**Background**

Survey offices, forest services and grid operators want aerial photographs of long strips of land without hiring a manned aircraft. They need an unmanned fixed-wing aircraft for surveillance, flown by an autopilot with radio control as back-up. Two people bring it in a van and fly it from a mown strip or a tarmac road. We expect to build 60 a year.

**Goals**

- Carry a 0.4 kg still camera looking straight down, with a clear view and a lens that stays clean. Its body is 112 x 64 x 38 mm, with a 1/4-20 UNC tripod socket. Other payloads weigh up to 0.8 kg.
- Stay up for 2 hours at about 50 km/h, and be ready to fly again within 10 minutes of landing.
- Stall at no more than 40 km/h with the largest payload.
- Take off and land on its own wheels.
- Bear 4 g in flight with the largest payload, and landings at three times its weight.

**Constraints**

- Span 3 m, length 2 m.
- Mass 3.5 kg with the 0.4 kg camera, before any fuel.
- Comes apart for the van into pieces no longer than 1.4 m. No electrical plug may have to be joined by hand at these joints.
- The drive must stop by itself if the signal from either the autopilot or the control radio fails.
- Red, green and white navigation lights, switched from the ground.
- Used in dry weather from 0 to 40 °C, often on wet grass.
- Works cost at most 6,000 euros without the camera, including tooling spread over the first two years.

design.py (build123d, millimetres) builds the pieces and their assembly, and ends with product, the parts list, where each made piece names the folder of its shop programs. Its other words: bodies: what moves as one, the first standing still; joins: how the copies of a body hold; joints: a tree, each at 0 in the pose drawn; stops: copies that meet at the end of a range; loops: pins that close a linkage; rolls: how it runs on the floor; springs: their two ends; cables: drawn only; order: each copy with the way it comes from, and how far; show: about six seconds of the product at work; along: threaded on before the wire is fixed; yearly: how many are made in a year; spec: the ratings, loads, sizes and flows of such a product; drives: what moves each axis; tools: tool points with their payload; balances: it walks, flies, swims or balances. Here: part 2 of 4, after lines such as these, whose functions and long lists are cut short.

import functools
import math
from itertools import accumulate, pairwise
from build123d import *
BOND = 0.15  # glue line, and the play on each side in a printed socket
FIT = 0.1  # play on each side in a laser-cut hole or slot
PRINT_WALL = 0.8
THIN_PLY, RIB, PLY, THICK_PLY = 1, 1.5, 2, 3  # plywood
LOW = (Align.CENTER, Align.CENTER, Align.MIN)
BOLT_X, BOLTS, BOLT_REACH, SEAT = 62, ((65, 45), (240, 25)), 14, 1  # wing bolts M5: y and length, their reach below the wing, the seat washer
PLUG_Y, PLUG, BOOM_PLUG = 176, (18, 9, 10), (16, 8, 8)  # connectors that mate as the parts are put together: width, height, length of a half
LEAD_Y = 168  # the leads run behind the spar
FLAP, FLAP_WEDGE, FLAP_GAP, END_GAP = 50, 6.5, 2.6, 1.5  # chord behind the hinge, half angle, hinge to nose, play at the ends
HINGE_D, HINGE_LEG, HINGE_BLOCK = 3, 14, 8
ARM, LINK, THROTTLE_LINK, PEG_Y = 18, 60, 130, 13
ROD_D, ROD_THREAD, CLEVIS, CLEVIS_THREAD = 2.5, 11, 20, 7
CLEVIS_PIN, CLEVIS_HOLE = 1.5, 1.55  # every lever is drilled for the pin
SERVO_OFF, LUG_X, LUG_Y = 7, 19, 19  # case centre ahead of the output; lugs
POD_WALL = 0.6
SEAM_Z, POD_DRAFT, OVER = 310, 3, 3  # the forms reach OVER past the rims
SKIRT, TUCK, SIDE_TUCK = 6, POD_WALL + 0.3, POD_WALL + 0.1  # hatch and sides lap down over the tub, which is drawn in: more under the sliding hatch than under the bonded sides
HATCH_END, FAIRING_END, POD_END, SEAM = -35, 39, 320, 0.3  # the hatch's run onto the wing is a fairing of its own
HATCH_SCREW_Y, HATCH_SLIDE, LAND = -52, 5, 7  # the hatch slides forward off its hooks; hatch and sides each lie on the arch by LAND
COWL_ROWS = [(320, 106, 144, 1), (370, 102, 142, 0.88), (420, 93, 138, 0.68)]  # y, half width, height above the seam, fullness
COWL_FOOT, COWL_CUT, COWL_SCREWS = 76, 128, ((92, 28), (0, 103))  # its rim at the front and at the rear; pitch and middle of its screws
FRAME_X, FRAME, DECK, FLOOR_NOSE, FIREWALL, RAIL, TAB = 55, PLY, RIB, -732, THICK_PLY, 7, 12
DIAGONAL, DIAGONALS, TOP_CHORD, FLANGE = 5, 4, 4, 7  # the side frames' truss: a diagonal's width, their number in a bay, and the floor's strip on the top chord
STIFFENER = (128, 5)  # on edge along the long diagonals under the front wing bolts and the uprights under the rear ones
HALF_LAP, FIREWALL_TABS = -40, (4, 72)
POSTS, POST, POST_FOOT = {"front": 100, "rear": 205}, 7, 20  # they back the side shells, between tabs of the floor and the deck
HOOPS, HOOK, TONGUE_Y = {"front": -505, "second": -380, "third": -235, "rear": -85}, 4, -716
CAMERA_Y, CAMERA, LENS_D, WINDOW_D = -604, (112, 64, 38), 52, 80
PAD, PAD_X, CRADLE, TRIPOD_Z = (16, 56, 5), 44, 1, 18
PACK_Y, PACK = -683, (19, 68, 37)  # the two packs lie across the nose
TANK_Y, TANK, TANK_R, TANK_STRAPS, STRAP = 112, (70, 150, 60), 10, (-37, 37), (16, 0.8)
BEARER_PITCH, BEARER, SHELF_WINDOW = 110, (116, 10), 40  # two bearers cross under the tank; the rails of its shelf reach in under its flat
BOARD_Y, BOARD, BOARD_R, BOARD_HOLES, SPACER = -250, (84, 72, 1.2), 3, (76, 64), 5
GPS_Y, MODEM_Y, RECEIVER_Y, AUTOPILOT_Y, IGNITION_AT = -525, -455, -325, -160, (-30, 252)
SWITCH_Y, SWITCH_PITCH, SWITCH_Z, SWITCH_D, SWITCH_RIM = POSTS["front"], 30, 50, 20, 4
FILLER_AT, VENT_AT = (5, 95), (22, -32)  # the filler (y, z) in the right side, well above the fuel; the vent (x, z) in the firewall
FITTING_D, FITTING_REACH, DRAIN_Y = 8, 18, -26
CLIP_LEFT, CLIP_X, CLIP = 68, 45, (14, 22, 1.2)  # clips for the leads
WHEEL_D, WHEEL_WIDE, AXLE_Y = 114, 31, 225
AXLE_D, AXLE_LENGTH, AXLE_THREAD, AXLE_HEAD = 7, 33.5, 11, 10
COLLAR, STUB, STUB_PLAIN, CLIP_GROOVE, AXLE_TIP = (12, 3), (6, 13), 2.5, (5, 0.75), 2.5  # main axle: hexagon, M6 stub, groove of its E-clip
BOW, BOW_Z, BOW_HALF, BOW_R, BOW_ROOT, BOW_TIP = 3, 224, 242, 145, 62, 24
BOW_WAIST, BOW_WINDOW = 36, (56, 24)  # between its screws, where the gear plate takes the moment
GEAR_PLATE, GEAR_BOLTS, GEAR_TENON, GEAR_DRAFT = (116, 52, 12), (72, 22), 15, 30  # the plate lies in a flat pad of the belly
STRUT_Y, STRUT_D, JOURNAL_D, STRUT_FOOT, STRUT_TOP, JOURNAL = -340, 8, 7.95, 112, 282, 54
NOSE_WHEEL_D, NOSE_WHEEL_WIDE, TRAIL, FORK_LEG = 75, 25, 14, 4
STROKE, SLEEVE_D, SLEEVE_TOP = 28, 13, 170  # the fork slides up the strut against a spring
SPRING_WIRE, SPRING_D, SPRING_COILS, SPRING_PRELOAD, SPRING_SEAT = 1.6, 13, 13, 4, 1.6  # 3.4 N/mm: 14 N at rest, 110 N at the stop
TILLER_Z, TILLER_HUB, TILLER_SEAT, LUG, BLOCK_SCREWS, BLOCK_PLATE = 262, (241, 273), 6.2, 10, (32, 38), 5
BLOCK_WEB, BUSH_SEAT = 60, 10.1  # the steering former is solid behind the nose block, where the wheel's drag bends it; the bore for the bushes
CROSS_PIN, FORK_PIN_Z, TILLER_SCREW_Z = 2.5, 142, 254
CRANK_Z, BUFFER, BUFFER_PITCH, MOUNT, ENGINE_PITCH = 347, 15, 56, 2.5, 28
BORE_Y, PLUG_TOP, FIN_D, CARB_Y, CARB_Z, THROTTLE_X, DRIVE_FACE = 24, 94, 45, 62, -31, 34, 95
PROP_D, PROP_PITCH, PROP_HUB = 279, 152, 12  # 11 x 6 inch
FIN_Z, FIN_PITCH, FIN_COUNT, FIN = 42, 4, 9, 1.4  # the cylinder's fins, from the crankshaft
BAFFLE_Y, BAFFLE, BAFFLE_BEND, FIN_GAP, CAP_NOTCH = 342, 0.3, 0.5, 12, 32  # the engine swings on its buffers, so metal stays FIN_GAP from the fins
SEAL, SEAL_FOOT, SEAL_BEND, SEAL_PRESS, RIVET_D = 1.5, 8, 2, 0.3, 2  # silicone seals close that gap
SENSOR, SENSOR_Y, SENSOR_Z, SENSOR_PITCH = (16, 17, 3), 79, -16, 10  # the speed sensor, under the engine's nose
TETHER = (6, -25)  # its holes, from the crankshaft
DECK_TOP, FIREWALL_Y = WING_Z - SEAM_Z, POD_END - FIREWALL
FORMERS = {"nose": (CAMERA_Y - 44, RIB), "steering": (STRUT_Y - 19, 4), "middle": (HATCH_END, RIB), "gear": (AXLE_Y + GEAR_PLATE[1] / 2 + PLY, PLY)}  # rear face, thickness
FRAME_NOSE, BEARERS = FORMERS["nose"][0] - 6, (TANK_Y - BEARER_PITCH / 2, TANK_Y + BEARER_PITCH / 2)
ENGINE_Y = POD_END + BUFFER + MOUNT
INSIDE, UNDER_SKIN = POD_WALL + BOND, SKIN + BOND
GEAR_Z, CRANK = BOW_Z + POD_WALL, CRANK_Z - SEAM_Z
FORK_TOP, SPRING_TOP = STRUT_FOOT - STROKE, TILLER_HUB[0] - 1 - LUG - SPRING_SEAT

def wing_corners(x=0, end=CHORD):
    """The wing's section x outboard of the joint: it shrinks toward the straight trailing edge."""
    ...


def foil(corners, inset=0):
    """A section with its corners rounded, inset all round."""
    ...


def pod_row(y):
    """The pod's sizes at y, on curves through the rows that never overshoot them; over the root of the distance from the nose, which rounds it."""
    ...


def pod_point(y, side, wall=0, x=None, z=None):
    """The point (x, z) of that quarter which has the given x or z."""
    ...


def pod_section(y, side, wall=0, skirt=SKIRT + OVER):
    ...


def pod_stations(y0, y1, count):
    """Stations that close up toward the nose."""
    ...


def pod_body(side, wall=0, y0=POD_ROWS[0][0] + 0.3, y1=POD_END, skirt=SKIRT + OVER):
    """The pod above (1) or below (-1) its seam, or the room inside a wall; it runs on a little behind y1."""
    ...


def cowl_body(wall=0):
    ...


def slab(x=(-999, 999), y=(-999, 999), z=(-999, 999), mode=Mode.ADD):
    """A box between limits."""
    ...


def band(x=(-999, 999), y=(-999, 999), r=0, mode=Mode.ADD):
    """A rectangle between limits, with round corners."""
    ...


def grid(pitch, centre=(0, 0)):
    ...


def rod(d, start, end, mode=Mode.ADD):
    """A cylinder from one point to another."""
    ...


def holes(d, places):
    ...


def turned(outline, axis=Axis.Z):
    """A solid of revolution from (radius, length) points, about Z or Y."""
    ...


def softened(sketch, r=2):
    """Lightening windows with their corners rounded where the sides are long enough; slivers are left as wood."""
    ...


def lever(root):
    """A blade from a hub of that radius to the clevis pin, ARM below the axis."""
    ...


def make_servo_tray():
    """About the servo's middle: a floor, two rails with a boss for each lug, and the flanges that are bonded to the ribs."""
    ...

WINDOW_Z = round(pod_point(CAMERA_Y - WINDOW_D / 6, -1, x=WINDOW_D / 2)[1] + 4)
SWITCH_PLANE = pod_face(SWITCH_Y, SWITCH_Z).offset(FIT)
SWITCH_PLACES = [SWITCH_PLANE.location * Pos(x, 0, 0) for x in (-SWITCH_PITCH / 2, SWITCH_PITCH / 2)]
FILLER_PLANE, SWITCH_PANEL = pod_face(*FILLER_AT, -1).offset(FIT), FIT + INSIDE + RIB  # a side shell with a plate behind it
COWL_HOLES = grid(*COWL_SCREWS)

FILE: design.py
CROWN = pod_row(HATCH_SCREW_Y)[1]
STRUT_HOLE, KEY_HOLE, DRAIN_HOLE, HATCH_HOLE, SWITCH_HOLE, FILLER_HOLE, PANE = 17, 8, 4, 5.5, 21.5, 8.5, 1
KEY_AT = Vector(pod_point(STRUT_Y, -1, z=TILLER_SCREW_Z - SEAM_Z)[0], STRUT_Y, TILLER_SCREW_Z - SEAM_Z)  # in line with the tiller's screw
DRAIN_AT = Vector(0, DRAIN_Y, TUCK - pod_row(DRAIN_Y)[2])  # the lowest point of the tank's bay
TEE_NUT_HOLE, GEAR_HOLE, GEAR_HOLES = 5.5, 4.5, grid(GEAR_BOLTS, (0, AXLE_Y))


@functools.cache
def pod_shell(side):
    return pod_body(side) - pod_body(side, POD_WALL)


def gear_pad(wall=0):
    """The belly's flat pad, which the bow clamps against the gear plate, or the room inside it."""
    grow = BOND + (POD_WALL - wall) * math.tan(math.radians(45 - GEAR_DRAFT / 2))
    with BuildPart() as pad:
        with BuildSketch(Plane.XY.offset(BOW_Z - SEAM_Z + wall)):
            with Locations((0, AXLE_Y)):
                RectangleRounded(GEAR_PLATE[0] + 2 * grow, GEAR_PLATE[1] + 2 * grow, 3 + grow)
        extrude(amount=GEAR_PLATE[2] + POD_WALL - wall + 2 * (wall > 0), taper=-GEAR_DRAFT)
    return pad.part


def make_tub():
    with BuildPart() as tub:
        add([pod_body(-1), gear_pad()])
        for room in (pod_body(-1, POD_WALL), gear_pad(POD_WALL)):
            add(room, mode=Mode.SUBTRACT)
        slab(y=(-999, POD_END), z=(-999, -SEAM / 2), mode=Mode.INTERSECT)
        with BuildSketch(Plane.XY.offset(-50)):  # the belly
            for d, places in ((WINDOW_D, [(0, CAMERA_Y)]), (STRUT_HOLE, [(0, STRUT_Y)]), (GEAR_HOLE, GEAR_HOLES)):
                with Locations(*places):
                    Circle(d / 2)
        extrude(amount=-60, mode=Mode.SUBTRACT)
        rod(DRAIN_HOLE, DRAIN_AT - (0, 0, 3), DRAIN_AT + (0, 0, 3), Mode.SUBTRACT)
        rod(KEY_HOLE, KEY_AT - (8, 0, 0), KEY_AT + (8, 0, 0), Mode.SUBTRACT)
    return tub.part


def make_hatch():
    with BuildPart() as hatch:
        add(pod_shell(1))
        slab(y=(-999, HATCH_END), z=(-SKIRT, 999), mode=Mode.INTERSECT)
        rod(HATCH_HOLE, (0, HATCH_SCREW_Y, CROWN - 5), (0, HATCH_SCREW_Y, CROWN + 5), Mode.SUBTRACT)
    return hatch.part


def make_side(hand):
    with BuildPart() as side:
        add(pod_shell(1))
        slab((0, 999 * hand), (HATCH_END + SEAM, POD_END), (-SKIRT, DECK_TOP - SEAM), Mode.INTERSECT)
        places, d = (SWITCH_PLACES, SWITCH_HOLE) if hand > 0 else ([FILLER_PLANE.location], FILLER_HOLE)
        with Locations(*places):
            Cylinder(d / 2, 10, mode=Mode.SUBTRACT)
    return side.part


def make_left_side():
    return make_side(1)


def make_right_side():
    return make_side(-1)


def make_fairing():
    """Carries the hatch's line onto the wing; a rib and a tie frame its front."""
    with BuildPart() as fairing:
        add(pod_body(1, 0, HATCH_END - 100, FAIRING_END))
        with BuildPart(mode=Mode.SUBTRACT):
            add(pod_body(1, PRINT_WALL, HATCH_END - 100, FAIRING_END))
            slab(y=(HATCH_END + SEAM + PRINT_WALL, 999), mode=Mode.INTERSECT)
        with BuildSketch(Plane.XZ.offset(-HATCH_END)):
            add(half_section(HATCH_END, 1, 4))
            band(y=(-99, DECK_TOP + 6), mode=Mode.SUBTRACT)
        extrude(amount=5, both=True, mode=Mode.SUBTRACT)
        slab(y=(HATCH_END + SEAM, FAIRING_END), z=(DECK_TOP + SEAM, 999), mode=Mode.INTERSECT)
        extrude(Pos(0, 0, DECK_TOP) * (Plane.YZ * foil(wing_corners(), -BOND)), 150, both=True, mode=Mode.SUBTRACT)
        slab(y=(-BOND, 999), z=(0, DECK_TOP + 11), mode=Mode.SUBTRACT)
    return fairing.part


def cowl_section(y, inset):
    """The room under the cowl at y, as a flat outline."""
    plane = Plane.XZ.offset(-y)
    return plane.to_local_coords(cowl_body(inset).split(plane).faces().sort_by(Axis.Y)[-1])


def make_cowl():
    """A hood on four posts. It takes in air over the wing's trailing edge and on each side of the narrowed pod, and is open below and behind."""
    rear = COWL_ROWS[-1][0]
    with BuildPart() as cowl:
        with BuildSketch(Plane.XZ.offset(-BAFFLE_Y)):  # a rib with two legs, against which the baffle lies
            add(cowl_section(BAFFLE_Y, PRINT_WALL / 2))
            add(cowl_section(BAFFLE_Y, 5), mode=Mode.SUBTRACT)
            for x, z in COWL_HOLES[:2]:
                Polygon((x - 3, z), (x + 3, z), (x + 8, DECK_TOP + 9), (x - 8, DECK_TOP + 9), align=None)
            band(y=(-9, COWL_FOOT + 2), mode=Mode.SUBTRACT)
        extrude(amount=1.2)
        for x, z in COWL_HOLES[:2]:
            slab((x - PRINT_WALL / 2, x + PRINT_WALL / 2), (BAFFLE_Y - 8, BAFFLE_Y), (z, DECK_TOP + 14))
        add(cowl_body(PRINT_WALL / 2), mode=Mode.INTERSECT)
        add(cowl_body() - cowl_body(PRINT_WALL))
        with BuildSketch(Plane.YZ):
            Polygon((POD_END + 2 * SEAM, COWL_FOOT), (BAFFLE_Y + 6, COWL_FOOT), (rear - 1, COWL_CUT), (rear - 1, 999), (POD_END + 2 * SEAM, 999), align=None)
        extrude(amount=150, both=True, mode=Mode.INTERSECT)
        for x, z in COWL_HOLES:
            rod(6.4, (x, POD_END, z), (x, BAFFLE_Y, z))
            rod(3.4, (x, POD_END, z), (x, BAFFLE_Y, z), Mode.SUBTRACT)
    return cowl.part


def quarter_bend(centre, toward):
    """The section of a right-angle bend in the baffle, in that quadrant about its centre."""
    with BuildSketch() as bend:
        with Locations(centre):
            Circle(BAFFLE_BEND + BAFFLE)
            Circle(BAFFLE_BEND, mode=Mode.SUBTRACT)
        band(*[(c, c + 9 * t) for c, t in zip(centre, toward)], mode=Mode.INTERSECT)
    return bend.sketch


GATE, CYLINDER_Y, BAFFLE_BACK = FIN_D / 2 + FIN_GAP, ENGINE_Y + BORE_Y, BAFFLE_Y + BAFFLE
FINS_Z = (CRANK + FIN_Z, CRANK + FIN_Z + (FIN_COUNT - 1) * FIN_PITCH + FIN)
SEAL_Z, SEAL_RIVET_X, SEAL_RIVETS = COWL_SCREWS[1][1] - 6, GATE + SEAL_FOOT / 2, (-8, 8)  # the side seals' middle; their rivets from there
SILL_RIVETS = [(hand * 30, POD_END + 7) for hand in (1, -1)]


def make_baffle():
    """A wall and a floor close the cowl's front room, so that its air leaves through a gate about the cylinder; it also shields the silencer."""
    bend, half = BAFFLE_BEND + BAFFLE, math.floor(COWL_ROWS[1][1] - 7)
    with BuildPart() as baffle:
        with BuildSketch(Plane.XZ.offset(-BAFFLE_BACK)):
            add(cowl_section(BAFFLE_BACK, PRINT_WALL + 0.5))
            band((-half, half), (COWL_FOOT + bend, 999), mode=Mode.INTERSECT)
            band((-GATE, GATE), (0, FINS_Z[1] + FIN_GAP / 2), 2, Mode.SUBTRACT)
            band((-CAP_NOTCH / 2, CAP_NOTCH / 2), (0, CRANK + PLUG_TOP + 4), 4, Mode.SUBTRACT)  # for the spark plug's cap
            holes(3.4, COWL_HOLES)
            holes(RIVET_D + FIT, [(hand * SEAL_RIVET_X, SEAL_Z + z) for hand in (1, -1) for z in SEAL_RIVETS])
        extrude(amount=BAFFLE)
        with BuildSketch(Plane.XY.offset(COWL_FOOT)):
            band((-half, half), (POD_END + 0.5, BAFFLE_BACK - bend))
            holes(2 * GATE, [(0, CYLINDER_Y)])
            holes(RIVET_D + FIT, SILL_RIVETS)
        extrude(amount=BAFFLE)
        for hand in (1, -1):
            with BuildSketch(Plane.YZ.offset(hand * half)):
                add(quarter_bend((BAFFLE_BACK - bend, COWL_FOOT + bend), (1, -1)))
            extrude(amount=hand * (GATE - half))
    return baffle.part


def make_side_seal():
    """Riveted behind the baffle at the gate's edge, which is the origin. It is cut flat; the fins bend it aft, and it lies on them."""
    centre = Vector(0, SEAL + SEAL_BEND)
    to_axis, reach = Vector(-GATE, CYLINDER_Y - BAFFLE_BACK) - centre, FIN_D / 2 - SEAL_PRESS + SEAL + SEAL_BEND
    turn = math.degrees(math.asin(reach / to_axis.length) + math.atan2(to_axis.Y, -to_axis.X))
    blade, high = math.sqrt(to_axis.length**2 - reach**2) + 3, math.floor(2 * (FINS_Z[1] - SEAL_Z))
    with BuildPart() as seal:
        with BuildSketch():
            with BuildLine():
                foot = Line((SEAL_FOOT, SEAL / 2), (0, SEAL / 2))
                bend = JernArc(foot @ 1, foot % 1, SEAL_BEND + SEAL / 2, -turn)
                Line(bend @ 1, bend @ 1 + (bend % 1) * blade)
            trace(line_width=SEAL)
        extrude(amount=high / 2, both=True)
        for z in SEAL_RIVETS:
            rod(RIVET_D + FIT, (SEAL_FOOT / 2, 0, z), (SEAL_FOOT / 2, SEAL, z), Mode.SUBTRACT)
    return seal.part


def make_sill_seal():
    """Riveted on the baffle's floor, it reaches to the lowest fin."""
    with BuildPart() as seal:
        with BuildSketch():
            band((-GATE, GATE), (POD_END + 2, BAFFLE_BACK))
            holes(FIN_D + 1, [(0, CYLINDER_Y)])
            holes(RIVET_D + FIT, SILL_RIVETS)
        extrude(amount=SEAL)
    return seal.part


def make_arch():
    """Closes the frame's front: a band on which the hatch and the sides meet, a web with a bar for the deck, and the boss of the hatch screw."""
    ends, web, top = (HATCH_END - LAND, HATCH_END + LAND), 1.2, CROWN - INSIDE
    with BuildPart() as arch:
        with BuildSketch(Plane.XZ.offset(-HATCH_END)):
            add(half_section(HATCH_END, 1, PRINT_WALL / 2))
            with BuildSketch(mode=Mode.PRIVATE) as room:
                add(half_section(HATCH_END, 1, RAIL - 1))
                band(y=(DECK_TOP - 7, DECK_TOP), mode=Mode.SUBTRACT)
            add(room.sketch, mode=Mode.SUBTRACT)
        extrude(amount=web)
        outer, inner = (Solid.make_loft([Plane.XZ.offset(-y) * pod_section(y, 1, INSIDE + wall) for y in ends]) for wall in (0, PRINT_WALL))
        add(outer - inner)
        slab(z=(-99, 0), mode=Mode.SUBTRACT)
        slab(y=(HATCH_END, 999), z=(DECK_TOP - DECK, 999), mode=Mode.SUBTRACT)
        with BuildSketch(Plane.YZ):
            Polygon((HATCH_SCREW_Y + 4, top - 1), (HATCH_SCREW_Y + 4, top - 7), (HATCH_END - web, DECK_TOP - 2), (HATCH_END, DECK_TOP - 2), (HATCH_END, top - 1), align=None)
        extrude(amount=web / 2, both=True)
        slab((-6, 6), (HATCH_SCREW_Y, HATCH_END), (top - 2, top - 0.2))
        add(Pos(0, HATCH_SCREW_Y, top) * turned([(0, 0), (7.5, 0), (7.5, -1.5), (5.5, -2.5), (5.5, -7), (0, -7)]))
        rod(6, (0, HATCH_SCREW_Y, top - 7), (0, HATCH_SCREW_Y, top), Mode.SUBTRACT)
    return arch.part


NUT_BLOCK = BOLT_REACH - DECK


def make_nut_block():
    """Bonded to a side frame under the deck; the wing bolt draws its insert up against a shoulder."""
    back = FRAME_X + FRAME / 2 - BOLT_X
    with BuildPart() as block:
        with BuildSketch():
            Circle(5.5)
            band((back, 0), (-5.5, 5.5))
            band((back, back + 1.5), (-10, 10))
        extrude(amount=-NUT_BLOCK)
        add(turned([(0, 0), (0, -NUT_BLOCK), (3, -NUT_BLOCK), (3, 10 - NUT_BLOCK), (2.65, 10 - NUT_BLOCK), (2.65, 0)]), mode=Mode.SUBTRACT)
    return block.part


def make_lead_clip():
    """A ring on a foot; the leads are pushed in through the slit."""
    wide, high, wall = CLIP
    with BuildPart() as clip:
        with BuildSketch(Plane.XZ):
            band((-wide / 2 - wall, wide / 2 + wall), (0, high + 2 * wall), 3)
            band((-wide / 2, wide / 2), (wall, high + wall), 3 - wall, Mode.SUBTRACT)
            band((-0.6, 0.6), (high, 99), mode=Mode.SUBTRACT)
        extrude(amount=2, both=True)
        slab((2 - wide / 2, wide / 2 - 2), (-3, 3), (0, wall))
    return clip.part


def make_bezel():
    """Bonded into the belly, it gives the camera's pane a flat seat."""
    r = WINDOW_D / 2
    with BuildPart() as bezel:
        add(Pos(0, CAMERA_Y, WINDOW_Z) * turned([
            (r + 0.6, -15), (r + 3, -15), (r + 3, 1), (r + 0.6, 1), (r + 0.6, 0), (r - 2.5, 0), (r - 2.5, -1), (r + 0.6, -1.5),
        ]))
        add(pod_body(-1, INSIDE), mode=Mode.INTERSECT)
    return bezel.part


def make_pane():
    with BuildPart() as pane:
        Cylinder(WINDOW_D / 2, PANE, align=LOW)
    return pane.part


# ---------------------------------------------------------------- plywood frame of the pod


def half_section(y, side, inset=0):
    """The room inside the pod's skin above or below the seam, as a flat outline."""
    return Face(pod_section(y, side, INSIDE + inset))


def tightest(y, thick, side):
    """Of a former's two faces, the one where the pod is smaller."""
    return min((y - thick, y), key=lambda v: half_section(v, side).area)


def plan(z, y0, y1, inset=0):
    """The room inside the skin at height z, from y0 to y1."""
    left = [(pod_point(y, 1 if z > 0 else -1, INSIDE + inset, z=z)[0], y) for y in pod_stations(y0, y1, 60)]
    with BuildSketch() as sketch:
        with BuildLine():
            Spline(*left)
            Spline(*[(-x, y) for x, y in left])
            for x, y in (left[0], left[-1]):
                Line((x, y), (-x, y))
        make_face()
    return sketch.sketch


def slots(places, size):
    with Locations(*places):
        Rectangle(size[0] + 2 * FIT, size[1] + 2 * FIT, mode=Mode.SUBTRACT)


def hook_x(y):
    """The edge of the floor's tab under which a hoop hooks."""
    return round(pod_point(y, -1, INSIDE + RAIL, z=-PLY)[0] - HOOK - 1.5)


def post_toe(y, z):
    """How far in a post's foot reaches at that height."""
    return round(pod_point(y, 1, INSIDE, z=z)[0]) - POST_FOOT


def post_tabs(z):
    for y in POSTS.values():
        for hand in (1, -1):
            band((hand * post_toe(y, z), hand * 999), (y - 2.5, y + 2.5), mode=Mode.SUBTRACT)


def make_floor():
    """A rail round the tub's rim with tabs for the hatch's hooks, a flange on each side frame, and ties and a shelf for each unit."""
    pack, tank, edge, steering, gear = PACK[0], TANK[0] / 2, FRAME_X + FLANGE / 2, FORMERS["steering"][0] - 2, FORMERS["gear"][0]
    posts, bay = [BOARD_Y + k * BOARD_HOLES[1] / 2 for k in (-1, 1)], (IGNITION_AT[1] - 22, IGNITION_AT[1] + 30)
    packs, under_tank = (PACK_Y - pack, PACK_Y + pack), (BEARERS[0] - 8, BEARERS[1] + 8)
    ties = [
        (FORMERS["nose"][0] - 4, CAMERA_Y - 37), (CAMERA_Y + 33, CAMERA_Y + 40), (steering - 4, steering + 4), (HATCH_END - 7, HATCH_END + 2),
        (TANK_Y - 3, TANK_Y + 3), (gear - 4, gear + 2),
    ]
    with BuildSketch() as windows:
        add(plan(-PLY, packs[0] + 5, FIREWALL_Y - RAIL + 2, RAIL))
        for ends in ties:
            band(y=ends, mode=Mode.SUBTRACT)
        for half, ends in (
            (PACK[1] / 2 - 4, (packs[1] - 6, packs[1])), (15, (ties[1][1], posts[0])), (pack, (posts[1], ties[3][0])), (tank, (ties[3][1], bay[0])), (FRAME_X, bay),
            *[(edge, (y - 5, y + 5)) for y in posts],
        ):
            band((-half, half), ends, mode=Mode.SUBTRACT)
        for hand in (1, -1):
            band((hand * (PAD_X - PAD[0] / 2), hand * (edge + 1.5)), (ties[0][1], ties[1][0]), mode=Mode.SUBTRACT)
            band((hand * (edge - FLANGE), hand * edge), (ties[1][1], ties[3][0]), mode=Mode.SUBTRACT)
            band((hand * (PACK[1] / 2 - 10), hand * (PACK[1] / 2 - 4)), (packs[0], ties[0][0]), mode=Mode.SUBTRACT)
            band((hand * FRAME_X, hand * 999), (gear, 999), mode=Mode.SUBTRACT)
            for y in HOOPS.values():
                band((hand * hook_x(y), hand * 999), (y - HOOK, y + HOOK), mode=Mode.SUBTRACT)
        post_tabs(0)
    with BuildPart() as floor:
        with BuildSketch():
            add(plan(-PLY, FLOOR_NOSE, FIREWALL_Y))
            add(softened(windows.sketch, 3), mode=Mode.SUBTRACT)
            band((-STRAP[0] / 2 - 2, STRAP[0] / 2 + 2), (packs[0] - 3, packs[0]), 1, Mode.SUBTRACT)  # for the packs' strap
            for half, ends in (  # windows in the shelves
                (10, (ties[1][1], ties[2][0])), (6, (ties[2][1], posts[0] - 5)), (pack - 6, (posts[1] + 5, ties[3][0])),
                (tank - 6, (ties[3][1], under_tank[0] - 4)), (SHELF_WINDOW / 2, under_tank), (tank - 6, (under_tank[1] + 4, bay[0])),
            ):
                band((-half, half), ends, 5, Mode.SUBTRACT)
            band((IGNITION_AT[0] - 13, IGNITION_AT[0] + 13), (ties[5][1], bay[1] - 9), 4, Mode.SUBTRACT)
            band((-FRAME_X, FRAME_X), (bay[1], 999), mode=Mode.SUBTRACT)
            band((2, THROTTLE_X), (ties[5][1], bay[1] - 9), 4, Mode.SUBTRACT)
            band((IGNITION_AT[0] - 13, FRAME_X - 8), (bay[0] + 5, ties[5][0] - 5), 4, Mode.SUBTRACT)
            slots([(hand * FRAME_X, CAMERA_Y) for hand in (1, -1)], (FRAME, TAB))
            slots([(hand * FRAME_X, (HATCH_END + POD_END) / 2) for hand in (1, -1)], (FRAME, POD_END - HATCH_END))
            slots([(0, (FLOOR_NOSE + TONGUE_Y) / 2)], (THICK_PLY, TONGUE_Y - FLOOR_NOSE))
            holes(4.5, grid(BOARD_HOLES, (0, BOARD_Y)))
        extrude(amount=PLY)
    return floor.part


def belly_z(y):
    """The lower edge of a side frame."""
    return pod_point(y, -1, INSIDE, x=FRAME_X + FRAME / 2)[1]


def side_outline(inset=0):
    """A side frame (y, z): low along the belly, and up to the deck under the wing."""
    belly = [(y, belly_z(y) + inset) for y in pod_stations(FRAME_NOSE + inset, FIREWALL_Y - inset, 60)]
    low, high = -PLY - min(inset, TOP_CHORD), DECK_TOP - DECK - inset
    with BuildSketch() as sketch:
        with BuildLine():
            Spline(*belly)
            Polyline(belly[-1], (belly[-1][0], high), (HATCH_END + inset, high), (HATCH_END + inset, low), (belly[0][0], low), belly[0])
        make_face()
    return sketch.sketch


NODE_Z, TOP_Z = -PLY - 1, DECK_TOP - DECK - 3
CABIN = [(HATCH_END - RIB / 2, NODE_Z), (BOLTS[0][0], TOP_Z), (BEARERS[1], NODE_Z)]
UPRIGHT = [(FORMERS["gear"][0] - FORMERS["gear"][1] / 2, z) for z in (0, DECK_TOP - DECK)]  # over the gear former, from the floor to the deck


def between(a, b):
    """The place midway from a to b in a sketch, its x along them."""
    return Location((Vector(a) + Vector(b)) / 2, math.degrees(math.atan2(b[1] - a[1], b[0] - a[0])))


def make_side_frame():
    """A truss whose lower chord is bonded to the tub, and whose top chord makes a tee with the floor's flange."""
    nose, steering, middle, gear = (y - thick / 2 for y, thick in FORMERS.values())
    seat, foot = GEAR_Z - SEAM_Z + GEAR_PLATE[2], lambda y: (y, round(belly_z(y)) + 3)
    with BuildSketch() as windows:
        add(side_outline(RAIL - 1))
        band((-999, nose + 5), mode=Mode.SUBTRACT)
        for y, half in ((steering, 6), (middle + 1, 5), (gear, 5)):
            band((y - half, y + half), mode=Mode.SUBTRACT)
        band((middle, 999), (-RAIL, 0), mode=Mode.SUBTRACT)
        band((AXLE_Y - GEAR_PLATE[1] / 2 - 8, gear), (-999, seat + 8), mode=Mode.SUBTRACT)
        band((FIREWALL_Y - 7, 999), mode=Mode.SUBTRACT)
        for y, _ in BOLTS:
            band((y - 11, y + 11), (DECK_TOP - BOLT_REACH - 1, 999), mode=Mode.SUBTRACT)
        for y in BEARERS:
            band((y - 5, y + 5), (-PLY - BEARER[1] - 4, 4), 3, Mode.SUBTRACT)
        stations = [a + (b - a) * k / DIAGONALS for a, b in ((nose, steering), (steering, middle)) for k in range(DIAGONALS)]
        keel = [
            *[foot(y) if k % 2 else (y, NODE_Z) for k, y in enumerate(stations)], CABIN[0], foot(BEARERS[0]), CABIN[2], (AXLE_Y - GEAR_TENON, seat + 4), (gear, NODE_Z),
        ]
        for a, b in [*pairwise(keel), *pairwise(CABIN), (foot(BEARERS[0]), (BEARERS[0], NODE_Z)), ((gear, TOP_Z), (FIREWALL_Y, 0))]:
            with Locations(between(a, b)):
                Rectangle(math.dist(a, b) + 4, DIAGONAL, mode=Mode.SUBTRACT)
    with BuildPart() as frame:
        with BuildSketch():
            add(side_outline())
            add(softened(windows.sketch, 1.5), mode=Mode.SUBTRACT)
            for y, z in ((CAMERA_Y, 0), *[(y, DECK_TOP) for y, _ in BOLTS]):  # tabs for the floor and the deck
                band((y - TAB / 2, y + TAB / 2), (z - 3, z - BOND))
            with Locations(*[(FIREWALL_Y, z) for z in FIREWALL_TABS]):
                Rectangle(2 * FIREWALL - 2 * BOND, TAB)
            band((AXLE_Y - GEAR_PLATE[1] / 2 - FIT, gear), (-999, seat), mode=Mode.SUBTRACT)
            for y in (AXLE_Y - GEAR_TENON, AXLE_Y + GEAR_TENON):  # tenons for the gear plate
                band((y - TAB / 2, y + TAB / 2), (seat - GEAR_PLATE[2] + 0.5, seat))
            for y, thick in FORMERS.values():
                band((y - thick - FIT, y + FIT), (-999, HALF_LAP), mode=Mode.SUBTRACT)
            slots([(y, -PLY - BEARER[1] / 2 + FIT) for y in BEARERS], (PLY, BEARER[1]))
        extrude(amount=FRAME)
    return frame.part


def make_stiffener():
    """It makes a tee of a diagonal or an upright, and runs out toward both nodes."""
    half, high, run_out = STIFFENER[0] / 2, STIFFENER[1], 12
    with BuildPart() as stiffener:
        with BuildSketch():
            Polygon((-half, 0), (half, 0), (half, high / 2), (half - run_out, high), (run_out - half, high), (-half, high / 2), align=None)
        extrude(amount=RIB)
    return stiffener.part


def make_tank_bearer():
    """On edge under the tank's shelf, through a mortise in each side frame."""
    with BuildPart() as bearer:
        with BuildSketch():
            band((-BEARER[0] / 2, BEARER[0] / 2), (-PLY - BEARER[1], -PLY), 1)
        extrude(amount=PLY)
    return bearer.part


def make_post(name):
    """On edge behind a side shell, with a foot on the floor and one under the deck; the front one bridges the switch plate and backs it."""
    y, half, ends = POSTS[name], SWITCH_D / 2 + SWITCH_RIM, (FIT, DECK_TOP - DECK - FIT)
    at = tightest(y + RIB / 2, RIB, 1)
    with BuildPart() as post:
        with BuildSketch():
            add(half_section(at, 1))
            add(half_section(at, 1, POST + RIB * (name == "front")), mode=Mode.SUBTRACT)
            for z, level, way in zip(ends, (0, DECK_TOP), (1, -1)):
                toe, knee = post_toe(y, level), tuple(pod_point(at, 1, INSIDE + 3, z=z + way * POST_FOOT))
                Polygon(*[(toe, z), (toe + POST_FOOT - 3, z), knee, (toe, z + 2 * way)][::way], align=None)
            band((0, 999), ends, mode=Mode.INTERSECT)
            if name == "front":
                lean_in = math.degrees(math.asin(SWITCH_PLANE.z_dir.Z))
                with Locations(Location((SWITCH_PLANE.origin.X, SWITCH_PLANE.origin.Z), lean_in)):
                    Rectangle(2 * (SWITCH_PANEL + FIT), 2 * (half + 0.5), mode=Mode.SUBTRACT)
        extrude(amount=RIB)
    return post.part


def make_former(name):
    y, thick = FORMERS[name]
    at = tightest(y, thick, -1)
    with BuildSketch() as windows:
        add(half_section(at, -1, RAIL - 1))
        band(y=(-PLY - RAIL + 2, 99), mode=Mode.SUBTRACT)
        for hand in (1, -1):
            band((hand * (FRAME_X - 5), hand * (FRAME_X + 5)), mode=Mode.SUBTRACT)
        if name == "steering":
            band((-BLOCK_WEB / 2, BLOCK_WEB / 2), mode=Mode.SUBTRACT)
        if name == "gear":
            band((-FRAME_X, FRAME_X), (-999, GEAR_Z - SEAM_Z + GEAR_PLATE[2]), mode=Mode.SUBTRACT)
    with BuildPart() as former:
        with BuildSketch():
            add(half_section(at, -1))
            band(y=(-PLY, 99), mode=Mode.SUBTRACT)
            add(softened(windows.sketch, 3), mode=Mode.SUBTRACT)
            slots([(hand * FRAME_X, HALF_LAP / 2 + FIT) for hand in (1, -1)], (FRAME, -HALF_LAP))
            if name == "steering":
                holes(4.5, grid(BLOCK_SCREWS, (0, sum(TILLER_HUB) / 2 - SEAM_Z)))
        extrude(amount=thick)
    return former.part


def make_hoop(name):
    """A rib of the hatch. Each foot stands on the floor's rail, reaches down inside it and hooks under a tab."""
    y, under = HOOPS[name], -PLY - BOND
    at, x = tightest(y, RIB, 1), hook_x(y) - BOND
    with BuildPart() as hoop:
        with BuildSketch():
            add(half_section(at, 1))
            add(half_section(at, 1, 5), mode=Mode.SUBTRACT)
            band(y=(-99, 0), mode=Mode.SUBTRACT)
            ring = [(pod_point(at, 1, INSIDE + 4, z=z)[0], z) for z in (0, 18)]
            for hand in (1, -1):
                foot = [(x, 0), *ring, (x - 5, 3), (x - 5, under - 4), (x + HOOK, under - 4), (x + HOOK, under), (x, under)]
                Polygon(*[(hand * u, z) for u, z in foot[::hand]], align=None)
        extrude(amount=RIB)
    return hoop.part


def make_tongue():
    """Bonded into the hatch's nose; its tooth slides in under the floor."""
    crown = [(y, pod_point(y, 1, INSIDE + 0.05, x=THICK_PLY / 2)[1]) for y in pod_stations(FLOOR_NOSE - 10, TONGUE_Y + 4, 6)]
    back, under = TONGUE_Y - BOND, -PLY - BOND
    with BuildPart() as tongue:
        with BuildSketch():
            with BuildLine():
                Spline(*crown)
                Polyline(
                    crown[-1], (back, 12), (back, under), (back + HOOK - 1, under), (back + HOOK, under - 1), (back + HOOK, under - 5), (back - 8, under - 5),
                    (back - 8, 3), (crown[0][0], 3), crown[0],
                )
            make_face()
        extrude(amount=THICK_PLY)
    return tongue.part


def make_deck():
    """The wing's seat, with a pad on each side for the pod's half of a connector."""
    with BuildSketch() as windows:
        add(plan(DECK_TOP, HATCH_END + RAIL, FIREWALL_Y - RAIL, RAIL))
        for y, _ in BOLTS:
            band(y=(y - 4, y + 4), mode=Mode.SUBTRACT)
        for hand in (1, -1):
            for y in (BOLTS[0][0], LEAD_Y, BOLTS[1][0]):
                band((hand * (FRAME_X - 5), hand * 999), (y - 13, y + 13), mode=Mode.SUBTRACT)
        post_tabs(DECK_TOP)
    with BuildPart() as deck:
        with BuildSketch():
            add(plan(DECK_TOP, HATCH_END, FIREWALL_Y))
            add(softened(windows.sketch, 4), mode=Mode.SUBTRACT)
            slots([(hand * FRAME_X, y) for hand in (1, -1) for y, _ in BOLTS], (FRAME, TAB))
            slots([(hand * BOLT_X, LEAD_Y) for hand in (1, -1)], PLUG[1::-1])
            holes(5.5, [(hand * BOLT_X, y) for hand in (1, -1) for y, _ in BOLTS])
        extrude(amount=DECK)
    return deck.part


# Through the firewall. The leads' holes pass the spark plug's cap and the sensors' plugs; a grommet (hole, bore, flange) is slit and laid round each.
PASSAGES = {"spark": (0, 114), "sensor": (-27, CRANK), "feed": (0, -14)}
GROMMETS = {"spark": (20, 15, 25), "sensor": (12, 8, 16)}

def make_firewall():
    """Closed but for the throttle rod, the tether, the leads, the vent and the fuel line."""
    with BuildPart() as firewall:
        with BuildSketch():
            for side in (1, -1):
                with BuildSketch(mode=Mode.PRIVATE) as half_wall:
                    add(half_section(POD_END, side))
                    band(y=(0, DECK_TOP if side > 0 else -999), mode=Mode.INTERSECT)
                add(half_wall.sketch)
            with Locations((THROTTLE_X, CRANK + CARB_Z + ARM + 3)):
                SlotOverall(18, 8, rotation=90, mode=Mode.SUBTRACT)
            slots([(hand * FRAME_X, z) for hand in (1, -1) for z in FIREWALL_TABS], (FRAME, TAB))
            holes(4.4, grid((BUFFER_PITCH, BUFFER_PITCH), (0, CRANK)))
            holes(4.5, COWL_HOLES)
            for name, (d, _, _) in GROMMETS.items():
                holes(d, [PASSAGES[name]])
            holes(5.2, [PASSAGES["feed"]])
            holes(FITTING_D + 2 * FIT, [VENT_AT])
            holes(3, [(hand * TETHER[0], CRANK + TETHER[1]) for hand in (1, -1)])
        extrude(amount=FIREWALL)
    return firewall.part


def make_gear_plate(bored=True):
    """Solid, since it takes the bow's whole moment across the pod; the side frames' tenons lie in its notches."""
    with BuildPart() as plate:
        with BuildSketch():
            RectangleRounded(*GEAR_PLATE[:2], 3)
            slots(grid((2 * FRAME_X + 4, 2 * GEAR_TENON)), (FRAME + 4, TAB))
            if bored:
                holes(TEE_NUT_HOLE, grid(GEAR_BOLTS))
        extrude(amount=GEAR_PLATE[2])
    return plate.part


def make_switch_plate():
    with BuildPart() as plate:
        with BuildSketch():
            SlotCenterToCenter(SWITCH_PITCH, SWITCH_D + 2 * SWITCH_RIM)
            holes(SWITCH_D, [(-SWITCH_PITCH / 2, 0), (SWITCH_PITCH / 2, 0)])
        extrude(amount=RIB)
    return plate.part


def make_filler_plate():
    """Behind the right side, under the filler's nut."""
    return make_tube(22, FITTING_D + 2 * FIT, RIB)


def make_pad():
    """Damping foam under the camera's cradle and the autopilot."""
    with BuildPart() as pad:
        with BuildSketch():
            RectangleRounded(*PAD[:2], 3)
        extrude(amount=PAD[2])
    return pad.part


CRADLE_BACK = CAMERA[1] / 2


def make_cradle():
    """The camera lies on it lens down, and is drawn against its back by the tripod screw (1/4-20 UNC)."""
    half = PAD_X + PAD[0] / 2
    with BuildPart() as cradle:
        with BuildSketch():
            band((-half, half), (-CRADLE_BACK - 3, CRADLE_BACK - 4), 3)
            band((-36, 36), (0, CRADLE_BACK - 1))
            holes(LENS_D + 1, [(0, 0)])
        extrude(amount=CRADLE)
        with BuildSketch(Plane.YZ):
            with Locations((CRADLE_BACK - 1, CRADLE + 1)):
                Circle(1 + CRADLE)
                Circle(1, mode=Mode.SUBTRACT)
            band((CRADLE_BACK - 1, 99), (-9, CRADLE + 1), mode=Mode.INTERSECT)
        extrude(amount=36, both=True)
        with BuildSketch(Plane.XZ.offset(-CRADLE_BACK)):
            Polygon((-36, CRADLE + 1), (36, CRADLE + 1), (36, 9), (9, TRIPOD_Z + 10), (-9, TRIPOD_Z + 10), (-36, 9), align=None)
            holes(6.6, [(0, CRADLE + TRIPOD_Z)])
        extrude(amount=-CRADLE)
    return cradle.part


def make_power_board():
    with BuildPart() as board:
        with BuildSketch():
            RectangleRounded(*BOARD[:2], BOARD_R)
            holes(3.2, grid(BOARD_HOLES))
        extrude(amount=BOARD[2])
    return board.part


def make_engine_plate():
    with BuildPart() as plate:
        with BuildSketch():
            Rectangle(ENGINE_PITCH + 10, ENGINE_PITCH + 10)
            for angle in (45, -45):
                SlotCenterToCenter(BUFFER_PITCH * math.sqrt(2), 12, rotation=angle)
            band((-TETHER[0] - 5, TETHER[0] + 5), (TETHER[1] - 5, 0), 4)  # an ear for the tether
            Circle(11, mode=Mode.SUBTRACT)
            holes(3, [(hand * TETHER[0], TETHER[1]) for hand in (1, -1)])
            holes(4.4, grid((BUFFER_PITCH, BUFFER_PITCH)) + grid((ENGINE_PITCH, ENGINE_PITCH)))
        extrude(amount=MOUNT)
    return plate.part


# ---------------------------------------------------------------- landing gear


def make_bow():
    """Flat under the pod, then a quarter circle down to each axle; it narrows evenly along the bend."""
    flat, centre, foot = BOW_HALF - BOW_R, BOW_Z - BOW_R, WHEEL_D / 2
    with BuildPart() as bow:
        with BuildSketch(Plane.XZ):
            for inset, mode in ((0, Mode.ADD), (BOW, Mode.SUBTRACT)):
                band((inset - BOW_HALF, BOW_HALF - inset), (-400, BOW_Z - inset), BOW_R - inset, mode)
            band(y=(0, 999), mode=Mode.INTERSECT)
        extrude(amount=BOW_ROOT / 2, both=True)
        for hand in (1, -1):  # the edges are square to the strip: each is swept out by a ray from the bend's centre
            for edge in (1, -1):
                rays = []
                for k in range(7):
                    half = edge * (BOW_ROOT + (BOW_TIP - BOW_ROOT) * k / 6) / 2
                    place = Pos(hand * flat, 0, centre) * Rot(0, hand * 15 * k, 0)
                    rays.append(place * Wire.make_polygon([
                        (0, half, BOW_R - 6), (0, half, BOW_R + 4), (0, edge * BOW_ROOT, BOW_R + 4), (0, edge * BOW_ROOT, BOW_R - 6),
                    ]))
                add(Solid.make_loft(rays), mode=Mode.SUBTRACT)
        with BuildSketch(Plane.YZ):
            band(y=(-9, centre))
            band((-BOW_TIP / 2, BOW_TIP / 2), (foot, centre), mode=Mode.SUBTRACT)
            with Locations((0, foot)):
                Circle(BOW_TIP / 2, mode=Mode.SUBTRACT)
                Circle(STUB[0] / 2 + FIT)
        extrude(amount=BOW_HALF + 1, both=True, mode=Mode.SUBTRACT)
        with BuildSketch(Plane.XY.offset(BOW_Z)):  # under the pod
            RectangleRounded(*BOW_WINDOW, 6)
            for edge in (1, -1):
                waist = [(-GEAR_PLATE[0] / 2, BOW_ROOT / 2), (-GEAR_BOLTS[0] / 2, BOW_WAIST / 2), (GEAR_BOLTS[0] / 2, BOW_WAIST / 2), (GEAR_PLATE[0] / 2, BOW_ROOT / 2)]
                Polygon(*[(x, edge * y) for x, y in waist[::edge]], align=None)
            with Locations(*grid(GEAR_BOLTS)):
                Circle(GEAR_HOLE / 2)
        extrude(amount=-BOW, mode=Mode.SUBTRACT)
    return bow.part


AXLE_HIGH, AXLE_RELIEF = 3, (3.9, 1.5)


def make_axle():
    """The nose wheel's, borne in both legs of the fork. From the shoulder: the journal and a hexagon head up z, the M5 thread down."""
    with BuildPart() as axle:
        with BuildSketch(Plane.XY.offset(AXLE_LENGTH)):
            RegularPolygon(AXLE_HEAD / 2, 6, major_radius=False)
        extrude(amount=AXLE_HIGH)
        relief, wide = AXLE_RELIEF[0] / 2, AXLE_RELIEF[1]
        add(turned([
            (0, -AXLE_THREAD), (1.9, -AXLE_THREAD), (2.5, 0.6 - AXLE_THREAD), (2.5, -wide), (relief, -wide), (relief, 0), (AXLE_D / 2, 0),
            (AXLE_D / 2, AXLE_LENGTH), (0, AXLE_LENGTH),
        ]))
    return axle.part


MAIN_JOURNAL = COLLAR[1] + AXLE_LENGTH


def make_main_axle():
    """From the bow's face: a wide hexagon, the journal and the groove of an E-clip up z; down z the M6 stub, whose thread runs out short of the hexagon."""
    r, stub, groove, end = AXLE_D / 2, STUB[0] / 2, CLIP_GROOVE[0] / 2, MAIN_JOURNAL + AXLE_TIP
    with BuildPart() as axle:
        with BuildSketch():
            RegularPolygon(COLLAR[0] / 2, 6, major_radius=False)
        extrude(amount=COLLAR[1])
        add(turned([
            (0, -STUB[1]), (stub - 0.7, -STUB[1]), (stub, 0.7 - STUB[1]), (stub, 0), (r, 0), (r, MAIN_JOURNAL), (groove, MAIN_JOURNAL),
            (groove, MAIN_JOURNAL + CLIP_GROOVE[1]), (r, MAIN_JOURNAL + CLIP_GROOVE[1]), (r, end - 0.5), (r - 0.5, end), (0, end),
        ]))
    return axle.part


def make_strut():
    r, top = STRUT_D / 2, STRUT_TOP - STRUT_FOOT
    with BuildPart() as strut:
        add(turned([
            (0, 0), (r - 0.5, 0), (r, 0.5), (r, top - JOURNAL), (JOURNAL_D / 2, top - JOURNAL), (JOURNAL_D / 2, top - 0.5), (JOURNAL_D / 2 - 0.5, top),
            (0, top),
        ]))
        for d, z in ((CROSS_PIN, FORK_PIN_Z - STRUT_FOOT), (3, TILLER_SCREW_Z - STRUT_FOOT)):
            rod(d, (-r - 1, 0, z), (r + 1, 0, z), Mode.SUBTRACT)
    return strut.part


def make_leg_spring():
    return make_tube(SPRING_D, SPRING_D - 2 * SPRING_WIRE, SPRING_TOP - SLEEVE_TOP)


FORK_GAP, FORK_BORE = AXLE_LENGTH - FORK_LEG - 0.1, STRUT_D + 2 * FIT
SLOT_Z, SLOT_LENGTH, SLOT_WIDTH = FORK_PIN_Z - (STROKE + 1) / 2 - FIT / 2, STROKE + 1, CROSS_PIN + FIT  # for the cross pin: middle, between centres, across


def make_fork():
    """Its sleeve slides on the strut until that meets the floor of the bore; the strut's pin runs in two slots and steers it."""
    axle, crown, bore = NOSE_WHEEL_D / 2, NOSE_WHEEL_D + 3, FORK_BORE / 2
    with BuildPart() as fork:
        with BuildSketch(Plane.YZ):
            Polygon((-7, FORK_TOP), (-7, crown - 4), (TRAIL - 6.5, axle), (TRAIL + 6.5, axle), (8, FORK_TOP), align=None)
            with Locations((TRAIL, axle)):
                Circle(6.5)
        extrude(amount=FORK_GAP / 2 + FORK_LEG, both=True)
        fillet(fork.edges().filter_by(Axis.Y).group_by(Axis.Z)[-1], 6)
        with BuildSketch(Plane.XZ):
            band((-FORK_GAP / 2, FORK_GAP / 2), (0, crown), 4)
        extrude(amount=40, both=True, mode=Mode.SUBTRACT)
        rod(SLEEVE_D, (0, 0, FORK_TOP - 1), (0, 0, SLEEVE_TOP))
        add(turned([(0, FORK_TOP), (bore, FORK_TOP), (bore, SLEEVE_TOP - 0.4), (bore + 0.4, SLEEVE_TOP), (0, SLEEVE_TOP)]), mode=Mode.SUBTRACT)
        with BuildSketch(Plane.YZ):
            with Locations((0, SLOT_Z)):
                SlotCenterToCenter(SLOT_LENGTH, SLOT_WIDTH, rotation=90)
        extrude(amount=SLEEVE_D, both=True, mode=Mode.SUBTRACT)
        rod(2, (0, 0, FORK_TOP + 1), (0, 0, crown - 1), Mode.SUBTRACT)  # lets out air and water
        rod(AXLE_D + 2 * FIT, (0, TRAIL, axle), (30, TRAIL, axle), Mode.SUBTRACT)
        rod(5.3, (0, TRAIL, axle), (-30, TRAIL, axle), Mode.SUBTRACT)
    return fork.part


STEERING = Plane((0, 0, TILLER_Z), x_dir=(0, 0, 1), z_dir=(1, 0, 0)).location  # the linkage's frame on the strut


def make_tiller():
    """A screw across the strut holds it; its hub fills the room between the two bushes and takes the thrust."""
    at = TILLER_SCREW_Z - TILLER_Z
    with BuildPart() as tiller:
        extrude(lever(5.5), 1, both=True)
        rod(12, (TILLER_HUB[0] - TILLER_Z + BOND, 0, 0), (TILLER_HUB[1] - TILLER_Z - BOND, 0, 0))
        rod(7, (at, 0, -TILLER_SEAT), (at, 0, TILLER_SEAT))
        rod(STRUT_D, (-40, 0, 0), (40, 0, 0), Mode.SUBTRACT)
        rod(3.1, (at, 0, -TILLER_SEAT), (at, 0, TILLER_SEAT), Mode.SUBTRACT)
    return tiller.part


BLOCK_BACK = FORMERS["steering"][0] - STRUT_Y


def make_nose_block():
    """Carries the strut in two bushes and, on an arm, the steering servo."""
    low, high = TILLER_HUB
    front, rear = LINK + SERVO_OFF - 16, LINK + SERVO_OFF + 17
    tray = STEERING * Pos(0, -LINK - SERVO_OFF, 0) * make_servo_tray()
    with BuildPart() as block:
        with BuildSketch(Plane.XZ.offset(-BLOCK_BACK)):
            band((-BLOCK_SCREWS[0] / 2 - 4.5, BLOCK_SCREWS[0] / 2 + 4.5), (low - 1 - LUG, high + 1 + LUG), 4)
            band((-12, 12), (low + 2, high - 2), 4, Mode.SUBTRACT)
            holes(3.4, grid(BLOCK_SCREWS, (0, (low + high) / 2)))
        extrude(amount=-BLOCK_PLATE)
        for z in (low - 1 - LUG, high + 1):  # the lugs widen toward the plate
            with BuildSketch(Plane.XY.offset(z)):
                Circle(8)
                Polygon((-12, BLOCK_BACK + BLOCK_PLATE), (12, BLOCK_BACK + BLOCK_PLATE), (8, 0), (-8, 0), align=None)
            extrude(amount=LUG)
        with BuildSketch(Plane.XY.offset(high + 1)):
            Polygon((1.5, 0), (7, -6), (12.5, 4), (12.5, front), (8, rear), (5.5, rear), (5.5, front), (1.5, front), align=None)
        extrude(amount=5)
        add(tray)
        rod(BUSH_SEAT, (0, 0, low - 1 - LUG), (0, 0, high + 1 + LUG), Mode.SUBTRACT)
    return block.part


# ---------------------------------------------------------------- bought parts, to their sizes


def make_tube(d, bore, length):
    with BuildPart() as tube:
        with BuildSketch():
            Circle(d / 2)
            Circle(bore / 2, mode=Mode.SUBTRACT)
        extrude(amount=length)
    return tube.part


def make_screw(d, length, head, high, key, domed=False):
    with BuildPart() as screw:
        crown = [
            (head / 2, 0.15 * high), (0.45 * head, 0.4 * high), (0.3 * head, 0.85 * high), (0.2 * head, high),
        ] if domed else [(head / 2, 0.9 * high), (0.45 * head, high)]
        add(turned([(0, -length), (0.38 * d, -length), (d / 2, 0.12 * d - length), (d / 2, 0), (head / 2, 0), *crown, (0, high)]))
        with BuildSketch(Plane.XY.offset(high)):
            RegularPolygon(key / 2, 6, major_radius=False)
        extrude(amount=-0.55 * high, mode=Mode.SUBTRACT)
    return screw.part


def make_tapping_screw():
    with BuildPart() as screw:
        add(turned([(0, -6.5), (0.2, -6.5), (1.1, -4.75), (1.1, 0), (2.1, 0), (2.1, 1.05), (1.4, 1.8), (0, 1.8)]))
        for size in ((2.2, 0.5), (0.5, 2.2)):
            with Locations((0, 0, 1.8)):
                Box(*size, 2, mode=Mode.SUBTRACT)
    return screw.part


def make_nut(d, flats, high, collar=0):
    with BuildPart() as nut:
        with BuildSketch():
            RegularPolygon(flats / 2, 6, major_radius=False)
        extrude(amount=high)
        if collar:
            Cylinder(0.47 * flats, collar, align=LOW)
        Cylinder(d / 2, 30, mode=Mode.SUBTRACT)
    return nut.part


def make_blind_nut(d):
    """Its flange lies on the wood at z = 0, with a pilot down in the hole."""
    with BuildPart() as nut:
        add(turned([
            (d / 2, -1.8), (d / 2 + 0.7, -1.8), (d / 2 + 0.7, 0), (d + 1.5, 0), (d + 1.5, 0.8), (d / 2 + 0.7, 0.8), (d / 2 + 0.7, d - 1), (d / 2, d - 1),
        ]))
    return nut.part


def make_tee_nut():
    """M4 x 8: its flange lies on the wood at z = 0, with the barrel down in the hole."""
    r, sheet, prong, wide = 7.5, 1.1, 4.5, 3
    with BuildPart() as nut:
        add(turned([(2, sheet - 8), (2.65, sheet - 8), (2.65, 0), (r, 0), (r, sheet), (2, sheet)]))
        with BuildSketch():  # where the four prongs are bent down; they are driven into the wood and left out
            with PolarLocations(0, 4):
                Polygon((r - wide, 0), (r + 1.5, 0), (r, prong), align=None)
        extrude(amount=sheet, mode=Mode.SUBTRACT)
    return nut.part


def make_clevis_pin():
    """Knurled under its head, where it sits in the clevis."""
    with BuildPart() as pin:
        add(make_dowel(CLEVIS_PIN, 6))
        rod(CLEVIS_PIN, (0, 0, 5), (0, 0, 6))
        rod(2.8, (0, 0, 6), (0, 0, 6.6))
    return pin.part


def make_fuel_fitting(plugged):
    """Its flange lies on the wall at z = 0, a nut goes on its thread, and the line is pushed onto its nipple; the filler has a plug."""
    r, bore = FITTING_D / 2, 0 if plugged else 1
    with BuildPart() as fitting:
        add(turned([(bore, 1.2), (bore, 0), (1, -1), (1, -FITTING_REACH), (1.75, -FITTING_REACH), (1.75, -7), (r, -7), (r, 0), (r + 2.5, 0), (r + 2, 1.2)]))
        if plugged:
            rod(6, (0, 0, 1), (0, 0, 3.5))
    return fitting.part


def make_grommet(hole, bore, flange, lip=2, barb=0.75, nose=3):
    """Its tapered nose is pushed through the firewall, whose rear face lies at z = 0."""
    with BuildPart() as grommet:
        add(turned([
            (bore / 2, nose), (bore / 2, -FIREWALL - lip), (flange / 2, -FIREWALL - lip), (flange / 2, -FIREWALL), (hole / 2, -FIREWALL), (hole / 2, 0),
            (hole / 2 + barb, 0), (hole / 2 - barb, nose),
        ]))
        fillet([e for e in grommet.edges().filter_by(GeomType.CIRCLE) if e.radius > hole / 2 + 1], 0.4 * lip)
    return grommet.part


RIVET_GRIP = SEAL + BAFFLE


def make_rivet():
    """As set, with a round head at each end of its grip."""
    head = [(1.75, 0), (1.55, 0.5), (1.05, 0.95), (0, 1.2)]
    with BuildPart() as rivet:
        add(turned([*[(r, -RIVET_GRIP - z) for r, z in head[::-1]], (RIVET_D / 2, -RIVET_GRIP), (RIVET_D / 2, 0), *head]))
    return rivet.part


def make_e_clip():
    d, outside, thick = CLIP_GROOVE[0], 11, 0.7
    with BuildPart() as clip:
        with BuildSketch():
            Circle(outside / 2)
            Circle(d / 2, mode=Mode.SUBTRACT)
            Polygon((0, 0), (outside, -outside / 2), (outside, outside / 2), align=None, mode=Mode.SUBTRACT)
            band((0, outside), (-0.42 * d, 0.42 * d), mode=Mode.SUBTRACT)
        extrude(amount=thick)
    return clip.part


def make_dowel(d, length):
    with BuildPart() as pin:
        Cylinder(d / 2, length, align=LOW)
        chamfer(pin.edges().filter_by(GeomType.CIRCLE), d / 10)
    return pin.part


def make_spring_pin():
    with BuildPart() as pin:
        add(Pos(0, 0, -12) * make_dowel(CROSS_PIN, 12))
        rod(CROSS_PIN - 1, (0, 0, 0), (0, 0, -12), Mode.SUBTRACT)
        slab((-0.15, 0.15), (-CROSS_PIN, 0), mode=Mode.SUBTRACT)
    return pin.part


def make_insert(d, length):
    with BuildPart() as insert:
        add(turned([(d / 2, 0), (d / 2, -length), (d / 2 + 0.5, -length), (d / 2 + 0.5, 0)]))
    return insert.part


def make_bush():
    with BuildPart() as bush:
        add(turned([(4, -4.5), (4.8, -4.5), (5, -3.7), (5, 0), (7.5, 0), (7.5, 1), (4, 1)]))
    return bush.part


def make_servo():
    """Slim wing servo, 30 x 10 x 30, its output along x."""
    with BuildPart() as case:
        slab((4, 34), (-SERVO_OFF - 15, 15 - SERVO_OFF), (-5, 5))
        fillet(case.edges().filter_by(Axis.X), 1)
        with BuildSketch():
            with Locations((LUG_X, -SERVO_OFF)):
                SlotCenterToCenter(2 * LUG_Y, 6, rotation=90)
                holes(2.3, [(0, -LUG_Y), (0, LUG_Y)])
        extrude(amount=1, both=True)
        rod(5.1, (4, 0, 0), (10, 0, 0), Mode.SUBTRACT)
    return case.part


def make_servo_arm():
    with BuildPart() as arm:
        extrude(lever(3.8), 1, both=True)
        rod(7.6, (-1, 0, 0), (3.8, 0, 0))
        rod(5, (3, 0, 0), (9.9, 0, 0))
        rod(4, (-2.2, 0, 0), (0, 0, 0))
    return arm.part


def make_clevis():
    with BuildPart() as clevis:
        with BuildSketch(Plane.YZ):
            Circle(2.5)
            band((0, 12), (-2.5, 2.5))
        extrude(amount=3, both=True)
        rod(5.5, (0, 11, 0), (0, CLEVIS, 0))
        slab((-1.15, 1.15), (-3, 10), mode=Mode.SUBTRACT)
        rod(CLEVIS_PIN, (-4, 0, 0), (4, 0, 0), Mode.SUBTRACT)
        rod(ROD_D, (0, 11, 0), (0, CLEVIS, 0), Mode.SUBTRACT)
    return clevis.part


def make_hinge_fork():
    with BuildPart() as fork:
        with BuildSketch(Plane.YZ):
            Circle(2.1)
            band((-FLAP_GAP, 0), (-1.8, 1.8))
        extrude(amount=2.3, both=True)
        slab((-1.1, 1.1), (-2.2, 3), mode=Mode.SUBTRACT)
        rod(1.2, (-2, 0, 0), (2, 0, 0))
        rod(HINGE_D, (0, -2.3, 0), (0, -FLAP_GAP - HINGE_LEG, 0))
    return fork.part


def make_hinge_eye():
    with BuildPart() as eye:
        with BuildSketch(Plane.YZ):
            Circle(2.1)
            band((0, FLAP_GAP), (-1.5, 1.5))
            Circle(0.625, mode=Mode.SUBTRACT)
        extrude(amount=1.05, both=True)
        rod(HINGE_D, (0, 2.4, 0), (0, FLAP_GAP + HINGE_LEG, 0))
    return eye.part


def make_tyre(d, wide):
    with BuildPart() as tyre:
        with BuildSketch(Plane.XZ):
            band((0.16 * d, d / 2), (-wide / 2, wide / 2), 0.38 * wide)
            band((0, 0.2 * d), mode=Mode.SUBTRACT)
        revolve(axis=Axis.Z)
    return tyre.part


def make_hub(d, wide, long):
    bore, rim = AXLE_D / 2 + 0.05, 0.2 * d
    half = [(bore, long / 2), (bore + 2, long / 2), (bore + 2, 2), (rim - 1.5, 1), (rim - 1.5, 0.42 * wide), (rim, 0.42 * wide)]
    with BuildPart() as hub:
        add(turned([(r, -z) for r, z in half] + half[::-1]))
    return hub.part


SENSOR_HOLES, SENSOR_TAP = (-SENSOR_PITCH / 2, SENSOR_PITCH / 2), 7


def make_engine():
    """15 cc two-stroke from its back plate: crankcase, finned cylinder, spark plug cap, carburettor under the nose."""
    with BuildPart() as engine:
        with BuildSketch(Plane.XZ):
            RectangleRounded(ENGINE_PITCH + 10, ENGINE_PITCH + 10, 5)
        extrude(amount=-10)
        add(turned([(0, 9), (19, 9), (19, 42), (13, 50), (13, 72), (15, 74), (15, 84), (0, 84)], Axis.Y))
        rod(31, (0, BORE_Y, 10), (0, BORE_Y, 77))
        for z in range(FIN_Z, FIN_Z + FIN_COUNT * FIN_PITCH, FIN_PITCH):
            rod(FIN_D, (0, BORE_Y, z), (0, BORE_Y, z + FIN))
        slab((-SENSOR[0] / 2, SENSOR[0] / 2), (SENSOR_Y - 5, SENSOR_Y + 5), (SENSOR_Z, -9))
        rod(13, (0, BORE_Y, 77), (0, BORE_Y, PLUG_TOP))
        rod(9, (0, BORE_Y, PLUG_TOP - 6), (0, BORE_Y - 18, PLUG_TOP - 6))
        slab((-20, 0), (BORE_Y - 12, BORE_Y + 12), (24, 38))
        slab((-13, 13), (CARB_Y - 12, CARB_Y + 12), (CARB_Z - 11, -10))
        rod(17, (0, CARB_Y, CARB_Z), (0, CARB_Y, CARB_Z - 21))
        rod(11, (0, CARB_Y, CARB_Z - 8), (0, CARB_Y, CARB_Z - 21), Mode.SUBTRACT)
        rod(9, (0, CARB_Y, CARB_Z), (THROTTLE_X - 4.1, CARB_Y, CARB_Z))
        rod(4, (0, CARB_Y, CARB_Z), (0, CARB_Y - 20, CARB_Z))
        rod(4.05, (6, CARB_Y, CARB_Z), (THROTTLE_X, CARB_Y, CARB_Z), Mode.SUBTRACT)
        rod(12.05, (0, 44, 0), (0, 85, 0), Mode.SUBTRACT)
        for x, z in grid((ENGINE_PITCH, ENGINE_PITCH)):
            rod(4, (x, 0, z), (x, 9, z), Mode.SUBTRACT)
        for x in SENSOR_HOLES:
            rod(3, (x, SENSOR_Y, SENSOR_Z), (x, SENSOR_Y, SENSOR_Z + SENSOR_TAP), Mode.SUBTRACT)
    return engine.part


def make_speed_sensor():
    """A Hall switch that reaches under the drive washer and reads its magnet, 1 away."""
    wide, long, thick = SENSOR
    with BuildPart() as sensor:
        with BuildSketch(Plane.XY.offset(SENSOR_Z)):
            band((-wide / 2, wide / 2), (SENSOR_Y - 4, SENSOR_Y + 4), 2)
            band((-3, 3), (SENSOR_Y, SENSOR_Y - 4 + long), 1)
            holes(3.2, [(x, SENSOR_Y) for x in SENSOR_HOLES])
        extrude(amount=-thick)
    return sensor.part


def make_silencer():
    with BuildPart() as silencer:
        add(Pos(-46, 0, 31) * turned([(0, 9), (11, 9), (15, 14), (15, 62), (6, 74), (5, 74), (5, 90), (4, 90), (4, 70), (0, 70)], Axis.Y))
        slab((-40, -20), (BORE_Y - 10, BORE_Y + 12), (24, 38))
    return silencer.part


def make_crankshaft():
    with BuildPart() as crank:
        add(turned([(0, 44.1), (6, 44.1), (6, 84.2), (15, 84.2), (15, DRIVE_FACE), (4, DRIVE_FACE), (4, DRIVE_FACE + 25), (0, DRIVE_FACE + 25)], Axis.Y))
    return crank.part


def make_throttle_lever():
    with BuildPart() as throttle:
        extrude(lever(3.5), 1, both=True)
        rod(7, (0, 0, 0), (4, 0, 0))
        rod(4, (0, 0, 0), (THROTTLE_X - 6.1, 0, 0))
    return throttle.part


def make_propeller():
    """Two blades along x, twisted to the pitch, of reverse hand: the engine turns it about +y and it pushes toward the nose."""
    with BuildPart() as propeller:
        rod(25, (0, 0, 0), (0, PROP_HUB, 0))
        rings = []
        for r, chord, thick in ((8, 12, 8), (25, 16, 5), (50, 24, 3.6), (80, 25, 2.8), (115, 18, 1.9), (PROP_D / 2, 6, 0.9)):
            twist = min(math.degrees(math.atan2(PROP_PITCH, 2 * math.pi * r)), 32)
            rings.append(Pos(r, PROP_HUB / 2, 0) * Rot(-twist, 0, 0) * Wire.make_ellipse(chord / 2, thick / 2, Plane((0, 0, 0), x_dir=(0, 0, 1), z_dir=(1, 0, 0))))
        blade = Solid.make_loft(rings)
        add([blade, Rot(0, 180, 0) * blade])
        rod(8.1, (0, -1, 0), (0, PROP_HUB + 1, 0), Mode.SUBTRACT)
    return propeller.part
